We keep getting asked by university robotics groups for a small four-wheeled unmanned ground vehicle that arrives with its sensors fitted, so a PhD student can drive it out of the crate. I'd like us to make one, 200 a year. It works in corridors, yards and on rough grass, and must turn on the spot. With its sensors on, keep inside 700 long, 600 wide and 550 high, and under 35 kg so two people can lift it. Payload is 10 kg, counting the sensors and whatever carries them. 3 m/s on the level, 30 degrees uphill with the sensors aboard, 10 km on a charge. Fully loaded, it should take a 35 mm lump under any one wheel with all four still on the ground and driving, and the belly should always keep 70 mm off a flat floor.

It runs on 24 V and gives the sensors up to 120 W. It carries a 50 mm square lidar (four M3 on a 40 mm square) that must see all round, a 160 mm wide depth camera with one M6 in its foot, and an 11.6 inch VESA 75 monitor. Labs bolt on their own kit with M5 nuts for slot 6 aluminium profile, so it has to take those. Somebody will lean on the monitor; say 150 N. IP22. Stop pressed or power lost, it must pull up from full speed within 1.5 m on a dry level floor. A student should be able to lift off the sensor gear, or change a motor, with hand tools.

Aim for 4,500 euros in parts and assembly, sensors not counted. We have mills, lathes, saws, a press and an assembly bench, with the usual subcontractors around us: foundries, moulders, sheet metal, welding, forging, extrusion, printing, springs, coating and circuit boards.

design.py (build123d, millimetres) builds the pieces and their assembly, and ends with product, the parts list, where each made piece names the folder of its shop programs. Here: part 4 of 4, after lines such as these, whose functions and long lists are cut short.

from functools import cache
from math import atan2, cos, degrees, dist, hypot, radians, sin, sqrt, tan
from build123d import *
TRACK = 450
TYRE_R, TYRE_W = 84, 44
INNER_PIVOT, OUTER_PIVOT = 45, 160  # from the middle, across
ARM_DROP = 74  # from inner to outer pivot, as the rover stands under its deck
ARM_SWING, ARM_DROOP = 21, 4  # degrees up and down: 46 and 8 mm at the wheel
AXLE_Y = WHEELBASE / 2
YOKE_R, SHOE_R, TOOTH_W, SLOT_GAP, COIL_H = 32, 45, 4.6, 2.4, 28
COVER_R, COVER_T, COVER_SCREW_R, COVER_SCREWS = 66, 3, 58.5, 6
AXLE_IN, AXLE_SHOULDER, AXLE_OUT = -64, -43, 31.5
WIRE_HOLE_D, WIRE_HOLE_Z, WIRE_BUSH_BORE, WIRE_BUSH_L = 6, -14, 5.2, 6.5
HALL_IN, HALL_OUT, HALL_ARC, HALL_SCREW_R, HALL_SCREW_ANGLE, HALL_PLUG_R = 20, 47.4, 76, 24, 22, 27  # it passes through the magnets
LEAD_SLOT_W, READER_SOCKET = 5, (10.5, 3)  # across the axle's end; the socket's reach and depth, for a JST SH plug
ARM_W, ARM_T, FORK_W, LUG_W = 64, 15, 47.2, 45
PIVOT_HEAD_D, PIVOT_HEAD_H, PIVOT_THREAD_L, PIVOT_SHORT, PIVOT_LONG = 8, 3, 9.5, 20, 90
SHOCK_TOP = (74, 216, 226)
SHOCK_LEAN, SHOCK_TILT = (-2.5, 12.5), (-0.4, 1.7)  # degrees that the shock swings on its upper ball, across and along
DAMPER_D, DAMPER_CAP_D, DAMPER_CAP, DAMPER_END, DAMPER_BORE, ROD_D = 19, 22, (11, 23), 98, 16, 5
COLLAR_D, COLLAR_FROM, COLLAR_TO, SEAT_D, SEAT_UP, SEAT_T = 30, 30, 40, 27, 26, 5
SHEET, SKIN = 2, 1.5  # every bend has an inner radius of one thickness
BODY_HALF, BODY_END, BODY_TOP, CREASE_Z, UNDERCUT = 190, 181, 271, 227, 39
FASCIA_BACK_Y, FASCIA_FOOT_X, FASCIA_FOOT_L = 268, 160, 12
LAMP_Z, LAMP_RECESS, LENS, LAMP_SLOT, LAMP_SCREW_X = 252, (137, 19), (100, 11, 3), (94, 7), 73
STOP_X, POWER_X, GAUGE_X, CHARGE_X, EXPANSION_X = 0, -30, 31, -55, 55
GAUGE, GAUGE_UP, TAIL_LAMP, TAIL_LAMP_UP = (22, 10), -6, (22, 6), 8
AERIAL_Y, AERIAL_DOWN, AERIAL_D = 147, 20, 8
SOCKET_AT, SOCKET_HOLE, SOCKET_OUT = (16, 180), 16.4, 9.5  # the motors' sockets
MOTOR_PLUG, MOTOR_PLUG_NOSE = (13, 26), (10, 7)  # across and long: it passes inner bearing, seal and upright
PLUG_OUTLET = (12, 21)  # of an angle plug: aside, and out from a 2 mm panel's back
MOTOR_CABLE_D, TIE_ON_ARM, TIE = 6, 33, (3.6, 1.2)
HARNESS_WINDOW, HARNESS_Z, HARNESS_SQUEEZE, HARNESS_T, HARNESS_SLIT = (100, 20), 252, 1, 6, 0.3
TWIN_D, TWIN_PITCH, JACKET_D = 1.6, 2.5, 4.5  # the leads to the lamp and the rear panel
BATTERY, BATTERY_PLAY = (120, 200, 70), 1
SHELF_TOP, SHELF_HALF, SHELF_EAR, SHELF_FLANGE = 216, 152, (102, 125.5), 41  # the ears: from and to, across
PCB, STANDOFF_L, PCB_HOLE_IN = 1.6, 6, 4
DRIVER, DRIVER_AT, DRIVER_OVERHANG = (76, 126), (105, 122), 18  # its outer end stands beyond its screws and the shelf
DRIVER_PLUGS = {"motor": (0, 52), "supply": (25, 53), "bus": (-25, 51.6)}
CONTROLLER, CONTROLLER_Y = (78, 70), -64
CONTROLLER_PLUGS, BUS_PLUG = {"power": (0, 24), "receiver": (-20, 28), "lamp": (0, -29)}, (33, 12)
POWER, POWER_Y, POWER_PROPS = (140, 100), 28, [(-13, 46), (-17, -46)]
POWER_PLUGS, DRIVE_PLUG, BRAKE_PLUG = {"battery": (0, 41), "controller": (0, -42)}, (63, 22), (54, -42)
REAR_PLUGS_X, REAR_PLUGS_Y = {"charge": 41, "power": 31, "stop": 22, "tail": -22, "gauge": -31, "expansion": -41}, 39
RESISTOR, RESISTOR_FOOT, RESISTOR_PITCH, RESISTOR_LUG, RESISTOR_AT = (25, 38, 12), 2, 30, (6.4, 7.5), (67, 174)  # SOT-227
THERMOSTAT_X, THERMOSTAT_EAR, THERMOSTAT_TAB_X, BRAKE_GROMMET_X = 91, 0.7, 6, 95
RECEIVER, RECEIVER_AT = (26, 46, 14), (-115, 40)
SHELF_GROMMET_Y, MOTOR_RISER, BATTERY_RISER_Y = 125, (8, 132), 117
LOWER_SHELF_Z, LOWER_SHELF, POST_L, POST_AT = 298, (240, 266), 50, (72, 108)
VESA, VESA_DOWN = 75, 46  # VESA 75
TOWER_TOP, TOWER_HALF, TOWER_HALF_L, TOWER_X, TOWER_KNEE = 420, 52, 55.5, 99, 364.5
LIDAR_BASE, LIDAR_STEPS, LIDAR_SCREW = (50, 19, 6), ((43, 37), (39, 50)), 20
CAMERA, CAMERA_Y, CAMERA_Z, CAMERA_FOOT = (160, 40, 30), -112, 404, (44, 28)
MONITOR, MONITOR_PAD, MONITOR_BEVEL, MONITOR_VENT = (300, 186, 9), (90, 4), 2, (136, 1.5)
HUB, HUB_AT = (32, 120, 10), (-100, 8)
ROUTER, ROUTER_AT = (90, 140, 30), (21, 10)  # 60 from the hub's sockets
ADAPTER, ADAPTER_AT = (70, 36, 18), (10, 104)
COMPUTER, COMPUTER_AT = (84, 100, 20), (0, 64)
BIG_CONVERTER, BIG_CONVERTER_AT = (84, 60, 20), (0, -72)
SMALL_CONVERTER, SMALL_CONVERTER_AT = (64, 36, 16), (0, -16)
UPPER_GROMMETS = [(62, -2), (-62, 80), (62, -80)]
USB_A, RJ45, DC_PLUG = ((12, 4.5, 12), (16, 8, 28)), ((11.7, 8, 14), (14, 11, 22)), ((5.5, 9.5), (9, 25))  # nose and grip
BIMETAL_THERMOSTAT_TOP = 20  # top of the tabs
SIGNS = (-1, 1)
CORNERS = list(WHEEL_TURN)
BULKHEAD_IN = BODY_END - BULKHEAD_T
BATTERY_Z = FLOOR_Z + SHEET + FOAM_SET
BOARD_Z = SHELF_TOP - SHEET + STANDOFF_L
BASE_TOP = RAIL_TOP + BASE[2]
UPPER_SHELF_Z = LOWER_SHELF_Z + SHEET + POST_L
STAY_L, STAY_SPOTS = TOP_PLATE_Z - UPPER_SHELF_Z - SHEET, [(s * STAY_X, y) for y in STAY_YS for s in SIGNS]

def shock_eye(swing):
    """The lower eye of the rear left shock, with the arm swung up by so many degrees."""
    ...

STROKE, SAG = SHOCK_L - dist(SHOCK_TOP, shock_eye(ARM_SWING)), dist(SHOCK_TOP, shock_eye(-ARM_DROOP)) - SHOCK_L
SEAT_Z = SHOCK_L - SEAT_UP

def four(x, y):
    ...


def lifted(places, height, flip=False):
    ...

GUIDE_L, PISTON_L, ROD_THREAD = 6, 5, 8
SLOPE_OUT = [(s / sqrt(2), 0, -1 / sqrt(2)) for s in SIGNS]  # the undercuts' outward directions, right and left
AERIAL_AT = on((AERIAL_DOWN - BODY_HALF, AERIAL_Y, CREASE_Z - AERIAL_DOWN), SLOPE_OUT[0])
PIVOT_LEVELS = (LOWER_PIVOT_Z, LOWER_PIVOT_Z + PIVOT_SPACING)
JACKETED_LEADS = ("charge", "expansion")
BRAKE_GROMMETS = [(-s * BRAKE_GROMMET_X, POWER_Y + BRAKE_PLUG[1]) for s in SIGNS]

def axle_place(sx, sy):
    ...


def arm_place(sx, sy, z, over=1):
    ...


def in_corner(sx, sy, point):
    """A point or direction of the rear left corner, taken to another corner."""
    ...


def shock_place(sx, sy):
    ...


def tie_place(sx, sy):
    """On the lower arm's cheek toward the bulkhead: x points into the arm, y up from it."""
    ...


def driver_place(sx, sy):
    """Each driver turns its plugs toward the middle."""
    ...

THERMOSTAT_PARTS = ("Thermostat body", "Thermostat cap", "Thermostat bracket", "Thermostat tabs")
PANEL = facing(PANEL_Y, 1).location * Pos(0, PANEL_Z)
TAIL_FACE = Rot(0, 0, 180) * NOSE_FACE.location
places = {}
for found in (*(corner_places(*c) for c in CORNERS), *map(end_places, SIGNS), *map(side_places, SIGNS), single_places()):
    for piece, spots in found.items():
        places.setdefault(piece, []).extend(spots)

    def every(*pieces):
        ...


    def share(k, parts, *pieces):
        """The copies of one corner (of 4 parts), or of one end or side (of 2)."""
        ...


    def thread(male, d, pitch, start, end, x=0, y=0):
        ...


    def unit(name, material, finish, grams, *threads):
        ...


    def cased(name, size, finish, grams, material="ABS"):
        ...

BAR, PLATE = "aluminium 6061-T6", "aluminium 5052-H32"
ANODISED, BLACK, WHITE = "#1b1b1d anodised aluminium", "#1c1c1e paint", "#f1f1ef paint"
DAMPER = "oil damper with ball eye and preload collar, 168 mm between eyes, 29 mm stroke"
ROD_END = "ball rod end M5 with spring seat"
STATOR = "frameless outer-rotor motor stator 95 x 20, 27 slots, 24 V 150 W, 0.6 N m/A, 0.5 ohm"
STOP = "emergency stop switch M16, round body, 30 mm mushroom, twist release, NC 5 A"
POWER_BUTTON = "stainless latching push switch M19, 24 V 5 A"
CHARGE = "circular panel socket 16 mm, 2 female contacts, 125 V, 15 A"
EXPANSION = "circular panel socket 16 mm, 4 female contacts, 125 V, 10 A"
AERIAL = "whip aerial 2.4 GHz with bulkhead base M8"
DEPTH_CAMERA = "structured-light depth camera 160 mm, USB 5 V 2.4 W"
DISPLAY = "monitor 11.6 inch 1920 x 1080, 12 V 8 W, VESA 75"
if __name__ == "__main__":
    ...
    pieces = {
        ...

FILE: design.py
        "Winding": unit(STATOR, "copper", "copper", 260),
        "Magnet ring": unit("frameless outer-rotor motor rotor 108 x 24, flux ring with 30 neodymium magnets", "mild steel", "nickel", 335),
        "Lip seal": unit("rotary shaft seal 17 x 30 x 7, type A, nbr", "rubber", "black rubber", 7.4),
        "Code disc": unit("optical encoder code disc 39 mm, 1024 lines", "stainless steel 304", "stainless steel", 4),
        "Encoder reader": unit("optical encoder reader ring, keyed bore 12, 5 V, A and B, JST SH socket", "PC", "black plastic", 4),
        "Key": unit("parallel key DIN6885 A 5 x 5 x 12, steel C45", "steel C45", "bright steel", 2.14),
        "Wire grommet": unit("flanged nylon cable bush, hole 6, bore 5.2", "pa6", "white plastic", 0.07),
        "Pivot bush": unit("flanged plain bush 6 x 8 x 8, flange 12, plastic", "filled pa6 with solid lubricant", "dark grey plastic", 0.35),
        "Pivot screw": unit("low-head shoulder screw 6 x 20, M5, 12.9, with locking patch", "alloy steel 12.9", "blackened steel", 6.9, thread(True, 5, 0.8, 0, -PIVOT_THREAD_L)),
        "Long pivot screw": unit("low-head shoulder screw 6 x 90, M5, 12.9, with locking patch", "alloy steel 12.9", "blackened steel", 22.3, thread(True, 5, 0.8, 0, -PIVOT_THREAD_L)),
        "Damper body": unit(DAMPER, BAR, "chrome", 45),
        "Damper collar": unit(DAMPER, BAR, "#a3231a anodised aluminium", 11),
        "Damper rod": unit(DAMPER, "hardened shaft steel", "chrome", 14, thread(True, ROD_D, 0.8, SEAT_Z, SEAT_Z + ROD_THREAD)),
        "Bump rubber": unit(DAMPER, "rubber", "black rubber", 1.5),
        "Rebound rubber": unit(DAMPER, "rubber", "black rubber", 0.4),
        "Upper eye ball": unit(DAMPER, "bearing steel 100Cr6", "bright steel", 4),
        "Spring seat": unit(ROD_END, BAR, "#1464c0 anodised aluminium", 12, thread(False, ROD_D, 0.8, SEAT_Z, SEAT_Z + ROD_THREAD + 2)),
        "Lower eye ball": unit(ROD_END, "bearing steel 100Cr6", "bright steel", 4),
        "Eye spacer": unit("aluminium round spacer M5 x 5, plain, outside 10", BAR, ANODISED, 0.8),
        "Tongue spacer": unit("aluminium round spacer M4 x 6, plain, outside 8", BAR, ANODISED, 0.6),
        "Post": unit("hexagon standoff M4 x 50, female-female, 7 across flats, aluminium", BAR, "grey paint", 5,
                     thread(False, 4, 0.7, 0, 10), thread(False, 4, 0.7, POST_L, POST_L - 10)),
        "Stay": unit("hexagon standoff M3 x 22, female-female, 5.5 across flats, aluminium", BAR, ANODISED, 1.2,
                     thread(False, 3, 0.5, 0, 10), thread(False, 3, 0.5, STAY_L, STAY_L - 10)),
        "Slot nut": unit("T-slot nut for profile, slot 6, M5, drop-in with ball, steel", "mild steel", "zinc steel", 6.4, thread(False, 5, 0.8, 0.9, -5)),
        "Heat pad": unit("self-adhesive thermal gap pad 56 x 22 x 4.5, 3 W/m K", "silicone", "light blue rubber", 14),
        "Battery": unit("lithium battery pack 24 V 15 Ah, 60 A peak, with protection board and thermistor", "PVC", "#3f6fd0 plastic", 3200),
        "Receiver": cased("radio control receiver 2.4 GHz, S.BUS, 5 V", RECEIVER, "black plastic", 15),
        "Stop button": unit(STOP, "pa6", "black plastic", 10, thread(True, 16, 1, -9.5, 0)),
        "Stop head": unit(STOP, "pa6", "red plastic", 6),
        "Stop nut": unit(STOP, "pa6", "grey plastic", 1.5, thread(False, 16, 1, 0, 4)),
        "Power button": unit(POWER_BUTTON, "stainless steel 304", "stainless steel", 25, thread(True, 19, 1, 0, -16)),
        "Power nut": unit(POWER_BUTTON, "nickel brass", "nickel", 4.2, thread(False, 19, 1, 0, 3)),
        "Charge socket": unit(CHARGE, "zinc alloy, nickel plated", "nickel", 12, thread(True, 16, 1, 0, 11.5)),
        "Charge nut": unit(CHARGE, "brass, nickel plated", "nickel", 1.4, thread(False, 16, 1, 0, 2)),
        "Expansion socket": unit(EXPANSION, "zinc alloy, nickel plated", "nickel", 12, thread(True, 16, 1, 0, 11.5)),
        "Expansion nut": unit(EXPANSION, "brass, nickel plated", "nickel", 1.4, thread(False, 16, 1, 0, 2)),
        "Deck plug": unit("circular angle plug 16 mm, keyed, 4 pins, 10 A", "zinc alloy, nickel plated", "nickel", 22, thread(False, 16, 1, 4.5, 11.5)),
        "Battery gauge": unit("LED battery gauge 24 V 0.2 W, snap-in panel mount", "ABS", "black plastic", 5),
        "Tail lamp": unit("LED tail lamp, red, 24 V 0.5 W, snap-in panel mount", "PC", "red plastic", 3),
        "Aerial base": unit(AERIAL, "brass, nickel plated", "nickel", 6, thread(True, AERIAL_D, 1, 0, -7)),
        "Aerial nut": unit(AERIAL, "brass, nickel plated", "nickel", 1, thread(False, AERIAL_D, 1, 0, 3)),
        "Aerial lead": unit(AERIAL, "PVC", "black plastic", 1),
        "USB hub": cased("powered USB 3 hub with its own lead, 5 ports, 12 V", HUB, "aluminium", 70, BAR),
        "Router": cased("wireless router with Ethernet switch, 12 V 6 W", ROUTER, "#2c2c2e plastic", 240),
        "CAN adapter": cased("USB to CAN adapter with its own lead, 500 kbit/s", ADAPTER, "black plastic", 40),
        "Computer": cased("embedded computer, 4 cores 1.43 GHz, 4 GB, 5 V 10 W, in a finned case", COMPUTER, ANODISED, 250, BAR),
        "Deck converter": cased("DC-DC converter 24 V to 12 V 20 A, fused, potted", BIG_CONVERTER, ANODISED, 220, BAR),
        "Computer converter": cased("DC-DC converter 12 V to 5 V 10 A, potted", SMALL_CONVERTER, "grey paint", 80, BAR),
        "Lidar": unit("2D scanning lidar 50 x 50, 5 V 2.5 W, USB", "PC", "#141415 plastic", 130, *[thread(False, 3, 0.5, 0, 6, *s) for s in four(LIDAR_SCREW, LIDAR_SCREW)]),
        "Camera": unit(DEPTH_CAMERA, "ABS", "#19191a plastic", 300, thread(False, 6, 1, 0, 8)),
        "Camera window": unit(DEPTH_CAMERA, "glass", "#8b8e90 plastic", 0.3),
        "Monitor": unit(DISPLAY, "ABS", "#1c1c1e plastic", 420, *[thread(False, 4, 0.7, 0, 8, *s) for s in four(VESA / 2, VESA / 2)]),
        "Screen": unit(DISPLAY, "glass", "#0c1018 plastic", 60),
    }

    bodies, joints, loops, stops, springs, drives, cables = {"frame": ["Belly tray-1"]}, [], [], [], [], [], []
    # Screws in wheels and suspension that have no locking patch or lock nut take threadlocker, the motor covers take sealant, the
    # bearings' seats retaining compound, and brake resistors and thermostats thermal paste; none is a piece or a join here
    joins = [
        *[[n, "Electronics shelf-1", "press"] for n in every("Standoff", "Shelf nut")],
        *[[n, "Deck base-1", "press"] for n in every("Deck pin")],
        *[[n, "Electronics shelf-1", "snap"] for n in every("Shelf grommet", "Brake grommet")],
        *[[n, "Electronics shelf-1", "glue"] for n in every("Heat pad")],
        *[[n, "Lid-1", "glue"] for n in every("Rail gasket")],
        *[[n, "Battery strap-1", "press"] for n in every("Strap nut")],
        *[[n, "Upper shelf-1", "snap"] for n in every("Deck grommet")],
        *[[n, "Rear panel-1", "snap"] for n in every("Battery gauge", "Tail lamp")],
        *[[n, bulkhead, "press"] for n, bulkhead in zip(every("Lamp grommet", "Harness grommet"), every("Bulkhead"))],
        *[[n, bulkhead, "glue"] for n, bulkhead in zip(every("Bay seal"), every("Bulkhead"))],
        *[[n, fascia_copy, "glue"] for n, fascia_copy in zip(every("Bay floor", "Rear bay floor"), every("Front fascia", "Rear fascia"))],
        *[[n, block, "press"] for k, block in enumerate(every("Pivot block")) for n in share(k, 4, "Diamond pin", "Dowel")],
        *[[n, fascia_copy, "press"] for k, fascia_copy in enumerate(every("Front fascia", "Rear fascia")) for n in share(k, 2, "Foot insert", "Top insert")],
        *[[n, f"Nose-{k + 1}", "press"] for k in range(2) for n in share(k, 2, "Tongue nut")],
        *[[n, f"Side frame-{k + 1}", "press"] for k in range(2) for n in share(k, 2, "Ledge nut")],
        ["Lamp lens-1", "Front fascia-1", "glue"], ["Battery pad-1", "Belly tray-1", "glue"], ["Battery pad-2", "Battery strap-1", "glue"],
    ]
    order = []
    ABOVE, BELOW = (0, 0, 1), (0, 0, -1)

    def put(copies, way=None, travel=30):
        copies = [copies] if isinstance(copies, str) else list(copies)
        return {"put": copies, **({"from": list(way), "travel": travel} if way else {})}

    def group(name, *steps):
        order.append({"group": name, "steps": list(steps)})

    CORNER_NAMES = ["front right", "front left", "rear right", "rear left"]
    for k, ((sx, sy), corner) in enumerate(zip(CORNERS, CORNER_NAMES)):
        own = lambda *kinds: share(k, 4, *kinds)
        one = lambda kind: own(kind)[0]
        at = lambda *point: in_corner(sx, sy, point)
        wheel, upright, lower, upper, shock, rod = (f"{corner} {part}" for part in ("wheel", "upright", "lower arm", "upper arm", "shock", "rod"))
        bushes, inserts = own("Pivot bush"), own("Pivot insert")
        bodies[wheel] = own("Tyre", "Rim", "Outer cover", "Inner cover", "Encoder cap", "Magnet ring", "Cover screw", "Cap screw",
                            "Outer bearing shell", "Bore circlip", "Inner bearing shell", "Lip seal", "Code disc")
        bodies[upright] = own("Upright", "Axle", "Stator carrier", "Stator", "Winding", "Outer bearing race", "Inner bearing race", "Encoder reader",
                              "Key", "Wire grommet", "Hall board", "Hall screw", "Stator pin", "Circlip", "Axle clamp", "Clamp screw", "Pivot screw") + inserts
        bodies[lower] = own("Lower arm", "Lower eye ball", "Eye spacer", "Lower eye screw", "Eye nut", "Cable tie") + bushes[:4]
        bodies[upper] = own("Upper arm") + bushes[4:]
        bodies[shock] = own("Damper body", "Damper collar", "Shock spring")
        bodies[rod] = own("Damper rod", "Spring seat", "Bump rubber", "Rebound rubber")
        joins += [[one(a), one(b), how] for a, b, how in (
            ("Tyre", "Rim", "press"), ("Magnet ring", "Rim", "glue"), ("Outer bearing shell", "Outer cover", "press"),
            ("Inner bearing shell", "Inner cover", "press"), ("Lip seal", "Inner cover", "press"), ("Code disc", "Encoder cap", "glue"),
            ("Stator carrier", "Axle", "press"), ("Stator", "Stator carrier", "press"), ("Stator pin", "Stator carrier", "press"),
            ("Circlip", "Axle", "snap"), ("Bore circlip", "Outer cover", "snap"), ("Encoder reader", "Axle", "press"), ("Wire grommet", "Axle", "press"),
            ("Motor plug", "Motor socket", "press"), ("Cable tie", "Lower arm", "tie"))]
        joins += [[insert, one("Upright"), "press"] for insert in inserts]
        joins += [[insert, every("Bulkhead")[sy > 0], "press"] for insert in own("Bulkhead insert")]
        joins += [[bush, one("Lower arm" if n < 4 else "Upper arm"), "press"] for n, bush in enumerate(bushes)]

        hinge, plunge = (0, -sx, 0), -Plane(shock_place(sx, sy)).z_dir
        # The spring holds the arms against the ground's load, and they droop where the wheel meets a hollow; one shock ends the travel of all three hinges.
        joints += [
            {"name": lower, "type": "hinge", "on": "frame", "moves": lower, "at": at(INNER_PIVOT, AXLE_Y, PIVOT_LEVELS[0]), "axis": hinge,
             "range": [-ARM_DROOP, ARM_SWING], "holds_by": "load"},
            {"name": upper, "type": "hinge", "on": "frame", "moves": upper, "at": at(INNER_PIVOT, AXLE_Y, PIVOT_LEVELS[1]), "axis": hinge,
             "range": [-ARM_DROOP, ARM_SWING], "holds_by": "load"},
            {"name": upright, "type": "hinge", "on": lower, "moves": upright, "at": at(OUTER_PIVOT, AXLE_Y, PIVOT_LEVELS[0] - ARM_DROP), "axis": hinge,
             "range": [-ARM_SWING, ARM_DROOP], "holds_by": "load"},
            {"name": wheel, "type": "hinge", "on": upright, "moves": wheel, "at": at(TRACK / 2, AXLE_Y, TYRE_R), "axis": (1, 0, 0)},
            {"name": shock, "type": "ball", "on": "frame", "moves": shock, "at": at(*SHOCK_TOP), "axis": plunge,
             "range": {"lean": sorted(sx * a for a in SHOCK_LEAN), "tilt": sorted(-sy * a for a in SHOCK_TILT), "turn": [-10, 10]}},
            {"name": rod, "type": "slide", "on": shock, "moves": rod, "at": at(*shock_eye(0)), "axis": plunge, "range": [-SAG, STROKE]},
        ]
        loops += [
            {"between": [upper, upright], "at": at(OUTER_PIVOT, AXLE_Y, PIVOT_LEVELS[1] - ARM_DROP), "axis": hinge},
            {"between": [rod, lower], "type": "ball", "at": at(*shock_eye(0)), "axis": hinge},
        ]
        for joint, way in ((lower, 1), (upper, 1), (upright, -1)):
            stops += [{"joint": joint, "at": -way * ARM_DROOP, "between": own("Rebound rubber", "Damper body")},
                      {"joint": joint, "at": way * ARM_SWING, "between": own("Bump rubber", "Damper body")}]
        springs.append({"copy": one("Shock spring"), "from": [shock, (shock_place(sx, sy) * Pos(0, 0, COLLAR_TO)).position],
                        "to": [rod, (shock_place(sx, sy) * Pos(0, 0, SEAT_Z)).position]})
        # Direct drive: 2050 degrees a second are 3 m/s, which take 21.7 V on the level; 5 N m hold up to 2.5 m/s, and 10 up to 1.0.
        # Rated torque climbs 30 degrees with the deck and 24 with 10 kg more; 30 then take 7 N m at the rear wheels, out of the peak.
        drives.append({"joint": wheel, "by": own("Stator", "Magnet ring"), "rated": 5, "peak": 10, "speed": 2050, "brake": False})

        out, inward, endward, back = (sx, 0, 0), (-sx, 0, 0), (0, sy, 0), (0, -sy, 0)
        group(f"{corner} stator", put(own("Axle")), put(own("Key", "Wire grommet"), ABOVE, 10), put(own("Stator carrier"), out, 45), put(own("Stator pin"), ABOVE, 10),
              put(own("Stator", "Winding"), out, 50), put(own("Hall board"), inward, 55), put(own("Hall screw"), inward, 10))
        group(f"{corner} outer cover", put(own("Outer cover")), put(own("Outer bearing shell", "Outer bearing race"), inward, 16), put(own("Bore circlip"), inward, 8))
        group(f"{corner} inner cover", put(own("Inner cover")), put(own("Lip seal"), out, 26), put(own("Inner bearing shell", "Inner bearing race"), out, 18))
        group(f"{corner} cap", put(own("Encoder cap")), put(own("Code disc"), inward, 8))
        group(upright, put(own("Upright")), put(inserts[0::2], back, 24), put(inserts[1::2], endward, 24))
        # The tyre stops on the inner cover's flange. The axle's long end is 20 mm into the inner bearing before the stator meets the magnets.
        group(wheel, put(own("Rim")), put(own("Magnet ring"), inward, 35), put(f"@{corner} inner cover", inward, 10),
              put(own("Cover screw")[COVER_SCREWS:], inward, 12), put(own("Tyre"), out, 45), put(f"@{corner} stator", out, 90),
              put(f"@{corner} outer cover", out, 20), put(own("Cover screw")[:COVER_SCREWS], out, 12), put(own("Circlip"), out, 12),
              put(own("Encoder reader"), out, 10), put(f"@{corner} cap", out, 12), put(own("Cap screw"), out, 10),
              put(f"@{upright}", inward, 26), put(own("Axle clamp"), ABOVE, 14), put(own("Clamp screw"), ABOVE, 22))
        for arm, kind, seats in ((lower, "Lower arm", bushes[:4]), (upper, "Upper arm", bushes[4:])):
            group(arm, put(own(kind)), put(seats[0::2], endward, 9), put(seats[1::2], back, 9))
        group(f"{corner} rod end", put(own("Spring seat", "Lower eye ball")))
        group(shock, put(own("Damper body", "Damper collar", "Damper rod", "Bump rubber", "Rebound rubber", "Upper eye ball")),
              put(own("Shock spring"), -plunge, 110), put(f"@{corner} rod end", -plunge, 12))

    for e, (sy, end) in enumerate(zip(SIGNS, ("front", "rear"))):
        own = lambda *kinds: share(e, 2, *kinds)
        endward, back, pair = (0, sy, 0), (0, -sy, 0), [(2 * e + n, sx, CORNER_NAMES[2 * e + n]) for n, sx in enumerate(SIGNS)]
        for n, height in enumerate(("lower", "upper")):
            *to_bulkhead, to_plate = share(2 * e + n, 4, "Diamond pin", "Dowel")
            group(f"{end} {height} block", put(own("Pivot block")[n]), put(to_bulkhead, back, 10), put(to_plate, endward, 10))
        steps = [put(own("Bulkhead")), put(own("Bulkhead insert"), endward, 24),
                 put(own("Brake resistor", *THERMOSTAT_PARTS), back, 10), put(own("Resistor screw", "Thermostat screw"), back, 12),
                 put(every("Lamp grommet", "Harness grommet")[e], back, 12), put(own("Motor socket"), back, 22), put(own("Motor nut"), endward, 12),
                 put(f"@{end} lower block", endward, 10), put(f"@{end} upper block", endward, 10), put(own("Block screw"), back, 22),
                 put(own("End plate"), endward, 10), put(own("End plate screw"), endward, 16)]
        for k, sx, corner in pair:
            mine, out = (lambda kind: share(k, 4, kind)), (sx, 0, 0)
            steps += [put(f"@{corner} lower arm", out, 25), put(f"@{corner} upper arm", out, 25), put(mine("Long pivot screw"), endward, 108),
                      put(f"@{corner} wheel", out, 30), put(mine("Pivot screw")[0::2], back, 32), put(mine("Pivot screw")[1::2], endward, 32),
                      {"put": mine("Motor plug"), "path": [[0, 10 * sy, 0], [40 * sx, 0, -9], [0, 90 * sy, 0]]}, {"put": mine("Cable tie"), "in_place": "tied"},
                      put(f"@{corner} shock", -Plane(shock_place(sx, sy)).z_dir, 220), put(mine("Eye spacer"), BELOW, 20),
                      put(mine("Lower eye screw"), endward, 37), put(mine("Eye nut"), back, 10)]
        group(f"{end} axle", *steps, put(own("Shock bracket"), ABOVE, 55), put(own("Bracket screw"), back, 22), put(own("Upper eye screw"), endward, 27),
              put(own("Bay seal"), endward, 10))
        fascia_steps = [put(every("Front fascia", "Rear fascia")[e]), put(own("Foot insert"), back, 8), put(own("Top insert"), ABOVE, 8),
                        put(every("Bay floor", "Rear bay floor")[e], ABOVE, 40)]
        if sy < 0:
            group("front fascia", *fascia_steps, put("Lamp lens-1", endward, 20), put("Lamp board-1", back, 10), put(every("Lamp screw"), back, 8))
        else:
            group("rear panel", put("Rear panel-1"), put(every("Stop button", "Stop head"), endward, 36), put("Stop nut-1", back, 36),
                  put("Power button-1", endward, 39), put("Power nut-1", back, 39), put(every("Charge socket", "Expansion socket"), back, 14),
                  put(every("Charge nut", "Expansion nut"), endward, 12), put(every("Battery gauge", "Tail lamp"), endward, 12))
            group("rear fascia", *fascia_steps, put("@rear panel", endward, 70), put(every("Panel screw"), endward, 12))

    facing_way = lambda piece, n=0: Plane(places[piece][n]).z_dir
    for e, (sx, side) in enumerate(zip(SIGNS, ("right", "left"))):
        group(f"{side} rail", put(share(e, 2, "Payload rail")), *[put(n, (0, sy, 0), 100) for n, sy in zip(share(e, 2, "Slot nut"), SIGNS)])
        group(f"{side} side frame", put(share(e, 2, "Side frame")), put(share(e, 2, "Ledge nut"), BELOW, 5))
    group("strap", put("Battery strap-1"), put(every("Strap nut"), ABOVE, 5), put("Battery pad-2", BELOW, 80))
    group("electronics", put("Electronics shelf-1"), put(every("Standoff"), BELOW, 8), put(every("Shelf nut")[:2], (0, 1, 0), 5),
          put(every("Shelf nut")[2:], (0, -1, 0), 5),
          put(every("Shelf grommet", "Brake grommet", "Heat pad", "Receiver"), ABOVE, 10), put(every("Receiver screw"), BELOW, 8),
          put(every("Driver board", "Controller board", "Power board"), ABOVE, 20), put(every("Board screw"), ABOVE, 8))

    group("right shell", put("Right shell-1"), put(every("Aerial base", "Aerial lead"), SLOPE_OUT[0], 12), put("Aerial nut-1", -Vector(SLOPE_OUT[0]), 12))
    group("lower shelf", put("Lower shelf-1"), put(every("Post", "USB hub", "Router", "CAN adapter"), ABOVE, 10), put(every("Post foot screw", "Lower case screw"), BELOW, 12),
          put(["USB plug-1", "Network plug-1"], (1, 0, 0), 16), put(every("Supply plug")[:2], (0, -1, 0), 12))
    group("upper shelf", put("Upper shelf-1"), put(every("Deck grommet", "Computer", "Deck converter", "Computer converter", "Stay"), ABOVE, 10),
          put(every("Upper case screw") + share(0, 2, "Stay screw"), BELOW, 12),
          put(every("USB plug")[1:] + ["Network plug-2"], (1, 0, 0), 16), put("Supply plug-3", (-1, 0, 0), 12))
    group("camera", put("Top plate-1"), put(every("Camera", "Camera window"), ABOVE, 10), put("Camera screw-1", BELOW, 14))
    group("nose", put("Nose-1"), put(share(0, 2, "Tongue nut"), ABOVE, 5))
    group("tail", put("Nose-2"), put(share(1, 2, "Tongue nut"), ABOVE, 5), put("@camera", (0, -1, 0), 20), put(share(1, 2, "Nose screw"), ABOVE, 10),
          put(every("Monitor", "Screen"), facing_way("Monitor"), 20), put(every("Monitor screw"), facing_way("Monitor screw"), 10))
    group("tower", put("Lidar tower-1"), put("Lidar-1", ABOVE, 10), put(every("Lidar screw"), BELOW, 8))
    group("deck", put("Deck base-1"), put(every("Deck pin"), BELOW, 10), put(every("Cross bar"), ABOVE, 10), put(every("Bar screw"), BELOW, 18),
          put("@lower shelf", ABOVE, 20), put(every("Lower shelf screw"), ABOVE, 12), put("@right side frame", (-1, 0, 0), 60), put("@left side frame", (1, 0, 0), 60),
          *[put(share(e, 2, kind), (sx, 0, 0), 32) for kind in ("Deck rail", "Side screw") for e, sx in enumerate(SIGNS)],
          put("@upper shelf", ABOVE, 20), put(every("Post head screw"), ABOVE, 12), put(every("Tongue spacer"), ABOVE, 10),
          put("@tail", ABOVE, 110), put(share(1, 2, "Stay screw"), ABOVE, 12), put("@nose", (0, -1, 0), 60), put(share(0, 2, "Nose screw"), ABOVE, 10),
          put(every("Tongue screw"), BELOW, 22), put("@tower", ABOVE, 90), put(every("Tower screw"), ABOVE, 8))
    group("lid", put("Lid-1"), put(every("Rail gasket"), ABOVE, 10))
    order += [
        put("Belly tray-1"), put("@front axle", (0, -1, 0), 60), put("@rear axle", (0, 1, 0), 60), put(every("Floor screw"), BELOW, 12),
        put("Battery pad-1", ABOVE, 150), put("Battery-1", ABOVE, 150), put("@strap", ABOVE, 150), put(every("Strap screw"), BELOW, 10),
        put("@electronics", ABOVE, 90), put(share(0, 2, "Shelf screw"), (0, -1, 0), 18), put(share(1, 2, "Shelf screw"), (0, 1, 0), 18),
        put("@right rail", ABOVE, 25), put("@left rail", ABOVE, 25), put(share(0, 2, "Rail screw"), (0, -1, 0), 22), put(share(1, 2, "Rail screw"), (0, 1, 0), 22),
        put("@front fascia", (0, -1, 0), 130), put("@rear fascia", (0, 1, 0), 130),
        put(share(0, 2, "Fascia screw"), (0, 1, 0), 18), put(share(1, 2, "Fascia screw"), (0, -1, 0), 18),
        put("@right shell", SLOPE_OUT[0], 40), put("Left shell-1", SLOPE_OUT[1], 40),
        *[put(share(e, 2, "Shell screw"), SLOPE_OUT[e], 12) for e in range(2)], put(every("Sill screw"), BELOW, 12),
        put("@lid", ABOVE, 20), put(every("Lid screw"), ABOVE, 10),
        put("@deck", ABOVE, 20), put(every("Base screw"), ABOVE, 90), put("Deck plug-1", (0, 1, 0), 20),
    ]

    # Rails
    #   24 V battery, 15 Ah, 60 A peak: two 6 mm2 leads to the power board, where every branch has its own fuse; 56 A at most are drawn.
    #   24 V drives, left and right, 22 A each: a 30 A fuse, a 30 A relay and a PTC for the precharge a side; the stop button cuts coils and
    #   precharge. Two 2.5 mm2 silicone leads to each driver, which limits its supply to 11 A.
    #   Brake, 9.3 A, behind a 15 A fuse: from 31.5 V a chopper puts both brake resistors across the drive rails, 146 W in each 200 W resistor.
    #   Each lies in series with a thermostat that opens when its bulkhead reaches 70 C, also if the chopper has failed short, which the
    #   controller sees. From 32.5 V the drivers brake by shorting the windings instead of feeding back.
    #   24 V logic, 2 A: behind the relay of the power button; nine cores to the controller, which makes 5 V and 3.3 V; gauge and lamps.
    #   24 V run, 0.7 A to pull in and 0.3 A to hold: the logic rail behind the stop button, for the drive relays and every driver's phase relays.
    #   24 V deck, 10 A: by two 1 mm2 cores, with the CAN pair, through the expansion socket; converters make 12 V (router, hub, monitor) and 5 V (computer, USB).
    #   Charge socket, 15 A: to the battery through its own fuse.
    # Drivers and inputs
    #   Each hub motor, 8.3 A rated and 16.7 A peak: its driver, through a plug at the bulkhead, by one cable with three 1 mm2 phases and thin
    #   cores for 5 V (50 mA), Hall board, thermistor and encoder. The cable is potted in the axle. No fan, and no friction brake.
    #   Without the run line (stop pressed, power off, fuse blown, battery tripped) the phase relays fall back and short the windings, 44 A at
    #   most on 60 A contacts: 40 kg stop from 3 m/s within a metre, and then creep at 0.05 m/s down 5 degrees and at 0.4 m/s down 30.
    #   Each driver: the controller, by five cores for CAN, address and run line. Receiver and head lamp: the controller. Aerial: the receiver.
    #   Stop button, power button, gauge, tail lamp, brake resistors and both sockets: the power board, by two wires or a jacketed lead each.
    #   Lidar and camera: the computer's USB; CAN adapter: the hub.
    def cable(d, finish, *points):
        """Points are (body, place, direction)."""
        cables.append({"d": d, "finish": finish, "through": [[body, list(at), list(Vector(way).normalized())] for body, at, way in points]})

    def laid(d, *corners, body="frame"):
        """A run through corners, each rounded to 3.3 diameters."""
        corners = [Vector(c) for c in corners]
        ways = [(b - a).normalized() for a, b in zip(corners, corners[1:])]
        points = [(body, corners[0], ways[0])]
        for corner, before, after in zip(corners[1:], ways, ways[1:]):
            back = 3.3 * d * tan(radians(before.get_angle(after)) / 2)
            points += [(body, corner - before * back, before), (body, corner + after * back, after)]
        return [*points, (body, corners[-1], ways[-1])]

    def lead(d, finish, *corners, body="frame"):
        cable(d, finish, *laid(d, *corners, body=body))

    def raised(point, z):
        return (*tuple(point)[:2], z)

    def arch(d, finish, start, end, z, *via):
        lead(d, finish, start, *[raised(point, z) for point in (start, *via, end)], end)

    SHEATH, RED, GREY = "black rubber", "red rubber", "grey rubber"
    power_plug = lambda x, y: (x, POWER_Y + y, BOARD_Z + PCB)
    controller_plug = lambda x, y: (x, CONTROLLER_Y + y, BOARD_Z + PCB)
    JACKET_END, ARCH_Z, LOW_ARCH_Z, BRAKE_RUN_Z = -26, 260, 245, 194

    for (sx, sy), corner in zip(CORNERS, CORNER_NAMES):
        at, upright, lower = (lambda *point: in_corner(sx, sy, point)), f"{corner} upright", f"{corner} lower arm"
        on_axle = lambda *points: [(axle_place(sx, sy) * Pos(*p)).position for p in points]
        plug = {name: (driver_place(sx, sy) * Pos(*spot, PCB)).position for name, spot in DRIVER_PLUGS.items()}
        up_the_arm, riser, tail = -Plane(arm_place(sx, sy, 0)).x_dir, at(*MOTOR_RISER, SOCKET_AT[1]), BODY_END + SOCKET_OUT + MOTOR_PLUG[1]
        # A service loop on each side of the tie: 114 mm toward the axle, which is 105 away at full bump, and 111 toward the plug, 83 away at most.
        cable(MOTOR_CABLE_D, SHEATH,
              *[(upright, point, (-sx, 0, 0)) for point in on_axle((0, 0, JACKET_END), (0, 0, AXLE_IN))],
              (upright, at(142, 217, 86), at(-12, -15, 4)),
              (lower, at(121, 191, 115), at(-18, -3, 16)),
              (lower, (tie_place(sx, sy) * Pos(0, (ARM_T + MOTOR_CABLE_D) / 2)).position, up_the_arm),
              (lower, at(64, 207, 140), at(-10, 17, 9)),
              ("frame", at(46, 237, 164), at(-23, 13, 17)),
              ("frame", at(25, 235, 176), at(-12, -9, 6)),
              ("frame", at(SOCKET_AT[0], tail, SOCKET_AT[1]), (0, -sy, 0)))
        lead(MOTOR_CABLE_D, SHEATH, at(SOCKET_AT[0], BULKHEAD_IN - 12, SOCKET_AT[1]), riser, raised(riser, ARCH_Z), raised(plug["motor"], ARCH_Z), plug["motor"])
        for x, y, reach, finish in ((-1.7, 0.8, (-35, 17), "yellow rubber"), (0, 2.2, (32, 22), "green rubber"), (1.7, 0.8, (36, 14), "blue rubber")):
            way = 1 if reach[0] > 0 else -1
            lead(1.5, finish, *on_axle((x, y, JACKET_END), (x, y, WIRE_HOLE_Z - 0.5), (x, 14.5, WIRE_HOLE_Z - 0.5), (way * 11, 13.2 + y, -17.6),
                                      (way * 25, reach[1], -17.6), (*reach, -COIL_H / 2)), body=upright)
        lead(1.6, GREY, *on_axle((0, -1, JACKET_END), (0, -1, WIRE_HOLE_Z + 1), (0, 11, WIRE_HOLE_Z + 1), (0, 19, -19), (0, HALL_PLUG_R, -18.4)), body=upright)
        socket_z = AXLE_OUT - READER_SOCKET[1] + 1
        lead(1.6, GREY, *on_axle((0, -2.6, JACKET_END), (0, -2.6, socket_z), (0, READER_SOCKET[0], socket_z)), body=upright)
        for pin, finish in ((-1.9, SHEATH), (1.9, RED)):
            aside = Vector(pin, 0, 0)
            arch(3.6, finish, Vector(power_plug(*at(*DRIVE_PLUG, 0)[:2])) + aside, plug["supply"] + aside, ARCH_Z - 6,
                 *[Vector(at(DRIVE_PLUG[0] + 2, DRIVER_AT[1], 0)) + aside] * (sx == sy))  # round the motor's lead, where that stands in the way
        arch(3, GREY, controller_plug(*at(*BUS_PLUG, 0)[:2]), plug["bus"], ARCH_Z + 6)

    for side, finish in zip(SIGNS, (SHEATH, RED)):
        pole, out = power_plug(side * 3.6, POWER_PLUGS["battery"][1]), (side * 2.6, BATTERY_RISER_Y, BATTERY_Z + 25)
        lead(5, finish, (out[0], BATTERY[1] / 2, out[2]), out, raised(out, ARCH_Z - 6), raised(pole, ARCH_Z - 6), pole)
    for (x, y), resistor, thermostat in zip(BRAKE_GROMMETS, places["Brake resistor"], places["Thermostat tabs"]):
        lug = lambda side, off=0: (resistor * Pos(side * RESISTOR_LUG[0], 0, RESISTOR[2] + off)).position
        tab = lambda side, off=0: (thermostat * Pos(side * THERMOSTAT_TAB_X, 0, BIMETAL_THERMOSTAT_TOP + off)).position
        pin, way = 2.5, 1 if x > 0 else -1
        feed, back = (power_plug(way * (BRAKE_PLUG[0] + side * pin), BRAKE_PLUG[1]) for side in (1, -1))
        lead(2.5, RED, feed, raised(feed, LOW_ARCH_Z - 4), (x - way * pin, y, LOW_ARCH_Z - 4), (x - way * pin, y, tab(-1).Z), tab(-1, 20), tab(-1))
        lead(2.5, RED, tab(1), tab(1, 20), lug(1, 28), lug(1))
        lead(2.5, SHEATH, back, raised(back, LOW_ARCH_Z), (x + way * pin, y, LOW_ARCH_Z), (x + way * pin, y, BRAKE_RUN_Z),
             (x + way * pin, -way * BATTERY[1] / 2, BRAKE_RUN_Z), raised(lug(-1, 9), BRAKE_RUN_Z), lug(-1, 9), lug(-1))
    arch(4, GREY, power_plug(*POWER_PLUGS["controller"]), controller_plug(*CONTROLLER_PLUGS["power"]), LOW_ARCH_Z)
    start, end = controller_plug(*CONTROLLER_PLUGS["receiver"]), (RECEIVER_AT[0] + RECEIVER[0] / 2, RECEIVER_AT[1] - 9.5, SHELF_TOP + RECEIVER[2] / 2)
    lead(2, GREY, start, raised(start, 240), (-76, -30, 240), (-76, *end[1:]), end)
    start, end = (AERIAL_AT * Pos(0, 0, -9)).position, (RECEIVER_AT[0] - RECEIVER[0] / 2, RECEIVER_AT[1], SHELF_TOP + RECEIVER[2] / 2)
    under_driver = (AERIAL_AT * Pos(0, 0, -15)).position
    lead(1.8, SHEATH, start, under_driver, under_driver - (0, DRIVER[0], 0), (-SHELF_HALF, *end[1:]), end)
    TWIN, JACKETED = [(TWIN_D, RED, -TWIN_PITCH / 2), (TWIN_D, SHEATH, TWIN_PITCH / 2)], [(JACKET_D, GREY, 0)]  # diameter, colour, and the pin's place in its plug
    for d, finish, pin in TWIN:
        start, z = controller_plug(pin, CONTROLLER_PLUGS["lamp"][1]), HARNESS_Z + pin
        lead(d, finish, start, raised(start, z), (0, 20 - BODY_END, z), (0, -BODY_END - 20, z), (pin, 30 - FASCIA_BACK_Y, z), (pin, PCB - FASCIA_BACK_Y, LAMP_Z))
    for name, (x, up, deep) in (("stop", (STOP_X, 0, 32)), ("power", (POWER_X, 0, 35)), ("tail", (GAUGE_X, TAIL_LAMP_UP, 8)),
                                ("gauge", (GAUGE_X, GAUGE_UP, 8)), ("charge", (CHARGE_X, 0, 12)), ("expansion", (EXPANSION_X, 0, 12))):
        for d, finish, pin in JACKETED if name in JACKETED_LEADS else TWIN:
            start, back = power_plug(REAR_PLUGS_X[name], REAR_PLUGS_Y + pin), lambda more: (PANEL * Pos(x, up - pin, -deep - more)).position
            lead(d, finish, start, raised(start, HARNESS_Z - pin), (start[0], BODY_END + 8, HARNESS_Z - pin), back(16), back(0))

    upper_z, (left_middle, right_rear, left_front) = UPPER_SHELF_Z + SHEET, UPPER_GROMMETS
    face_of = lambda size, at, sx, sy, along, z: (at[0] + (sx * size[0] / 2 or along), at[1] + (sy * size[1] / 2 or along), z)
    beside = lambda point, x: (x, *point[1:])
    converter = lambda sx, sy, along: face_of(BIG_CONVERTER, BIG_CONVERTER_AT, sx, sy, along, upper_z + 6)
    small_converter = lambda sx, sy: face_of(SMALL_CONVERTER, SMALL_CONVERTER_AT, sx, sy, 0, upper_z + 6)
    tails = lambda piece, kind: [tuple(p.position) for p in lifted(places[piece], kind[1][-1])]
    (to_adapter, to_hub, to_lidar, to_camera), (at_router, to_router) = tails("USB plug", USB_A), tails("Network plug", RJ45)
    hub_inlet, router_inlet, computer_inlet = tails("Supply plug", DC_PLUG)
    plug = (PANEL * Pos(EXPANSION_X, *PLUG_OUTLET)).position
    bus_end, usb_end = (face_of(ADAPTER, ADAPTER_AT, -1, 0, along, 307) for along in (6, -8))
    for d, aside, *rest in (
            (4, -2.2, (*right_rear, 307), (*right_rear, 370), (right_rear[0], 0, 370), beside(converter(-1, 0, 0), right_rear[0]), converter(-1, 0, 0)),
            (2.5, 2.2, beside(bus_end, plug.X + 2.2), bus_end)):
        x = plug.X + aside
        lead(d, SHEATH, beside(tuple(plug), x), (x, plug.Y, 281), (x, 250, 273.5), (x, 204, 273.5), (x, 146, 305), *rest)
    lead(3, RED, converter(0, 1, 0), small_converter(0, -1))
    lead(3, RED, small_converter(-1, 0), beside(small_converter(-1, 0), -78), beside(computer_inlet, -78), computer_inlet)
    for aside, z, *rest in ((2, router_inlet[2], (left_front[0], -96, router_inlet[2]), (router_inlet[0], -96, router_inlet[2]), router_inlet),
                            (-2, 324, (HUB_AT[0], -72, 324), (HUB_AT[0], -90, 324), (HUB_AT[0], -90, hub_inlet[2]), hub_inlet)):
        start = converter(1, 0, left_front[1] - BIG_CONVERTER_AT[1] + aside)
        turn = beside(start, left_front[0])
        lead(2.2, SHEATH, start, turn, raised(turn, z), *rest)
    down = lambda dy, z, x=left_middle[0]: (x, left_middle[1] + dy, z)
    lead(3, GREY, to_router, beside(to_router, 88), down(-4, 366, 88), down(-4, 366), down(-4, 337), (100, at_router[1], 337), beside(at_router, 100), at_router)
    hub_end = face_of(HUB, HUB_AT, 0, 1, 0, to_adapter[2])
    lead(2.5, SHEATH, to_hub, beside(to_hub, 81), down(3, 364, 81), down(3, 364), down(3, 338), (HUB_AT[0], 40, 338), (HUB_AT[0], 90, 338), (HUB_AT[0], 90, hub_end[2]), hub_end)
    lead(2.5, SHEATH, to_adapter, beside(to_adapter, -44), beside(usb_end, -44), usb_end)
    lead(3, SHEATH, to_lidar, beside(to_lidar, 81), (81, to_lidar[1], 385), (0, 0, 396), (0, 0, TOWER_TOP))
    camera_back = (40, CAMERA_Y + CAMERA[1] / 2, CAMERA_Z)
    lead(3, SHEATH, to_camera, beside(to_camera, 80), (80, to_camera[1], 384), (30, 80, 384), (30, -20, 384), (40, -60, CAMERA_Z), camera_back)
    on_monitor = lambda x, off: (TAIL_FACE * Pos(-x, -10, off - MONITOR_PAD[1])).position
    start = face_of(COMPUTER, COMPUTER_AT, 0, 1, 34, upper_z + 6)
    lead(3, SHEATH, start, (34, 146, start[2]), (60, 146, start[2]), (66, 120, 366), on_monitor(70, 14), on_monitor(70, 0))
    start = converter(1, 0, 16)
    lead(2.2, SHEATH, start, beside(start, 55), (55, -30, 371), (55, 104, 371), on_monitor(82, 14), on_monitor(82, 0))

    arms, wheels = [f"{corner} lower arm" for corner in CORNER_NAMES], [f"{corner} wheel" for corner in CORNER_NAMES]
    product = {
        "name": "Four-wheel skid-steer research rover with sensor deck",
        "yearly": 200,
        "pieces": pieces,
        "bodies": bodies,
        "joins": joins,
        "joints": joints,
        "loops": loops,
        "stops": stops,
        "springs": springs,
        "drives": drives,
        # The deck's own mass counts against the 10 kg payload; here the whole payload is laid on top of it
        "tools": [{"on": "Deck base-1", "at": [0, 0, BASE_TOP], "payload_kg": 10}],
        "rolls": {"along": [0, -1, 0], "wheels": [[w, tyre] for w, tyre in zip(wheels, every("Tyre"))]},
        "carries": [{"on": every("Payload rail"), "newtons": 100}],
        "cables": cables,
        "order": order,
        "show": [
            {"move": {"roll": 500}, "seconds": 2},
            {"move": {"roll": 650, arms[0]: ARM_SWING, arms[3]: 12}, "seconds": 1},
            {"move": {"roll": 800, arms[0]: 0, arms[3]: 0, arms[1]: ARM_SWING, arms[2]: 12}, "seconds": 1},
            {"move": {"roll": 950, arms[1]: 0, arms[2]: 0}, "seconds": 1},
            {"light": True, "seconds": 0.5},
            {"move": {"roll": 0}, "seconds": 2},
        ],
        "spec": {
            "size": [525, 620, 470],
            "grams": 27500,  # the chassis' 23 kg, and an estimate of 4.5 kg for the deck
            "volts": 24, "watts": 720, "ip": 22,
            "mates": [["Nose-2", "VESA 75"]],
            "loads": [
                {"joint": wheels[0], "newton_metres": 10},
                {"on": "Monitor-1", "newtons": 150, "way": list(-facing_way("Monitor"))},  # a hand that leans on the deck
                {"on": "Lidar-1", "newtons": 100, "way": [0, 0, -1]},
            ],
        },
    }
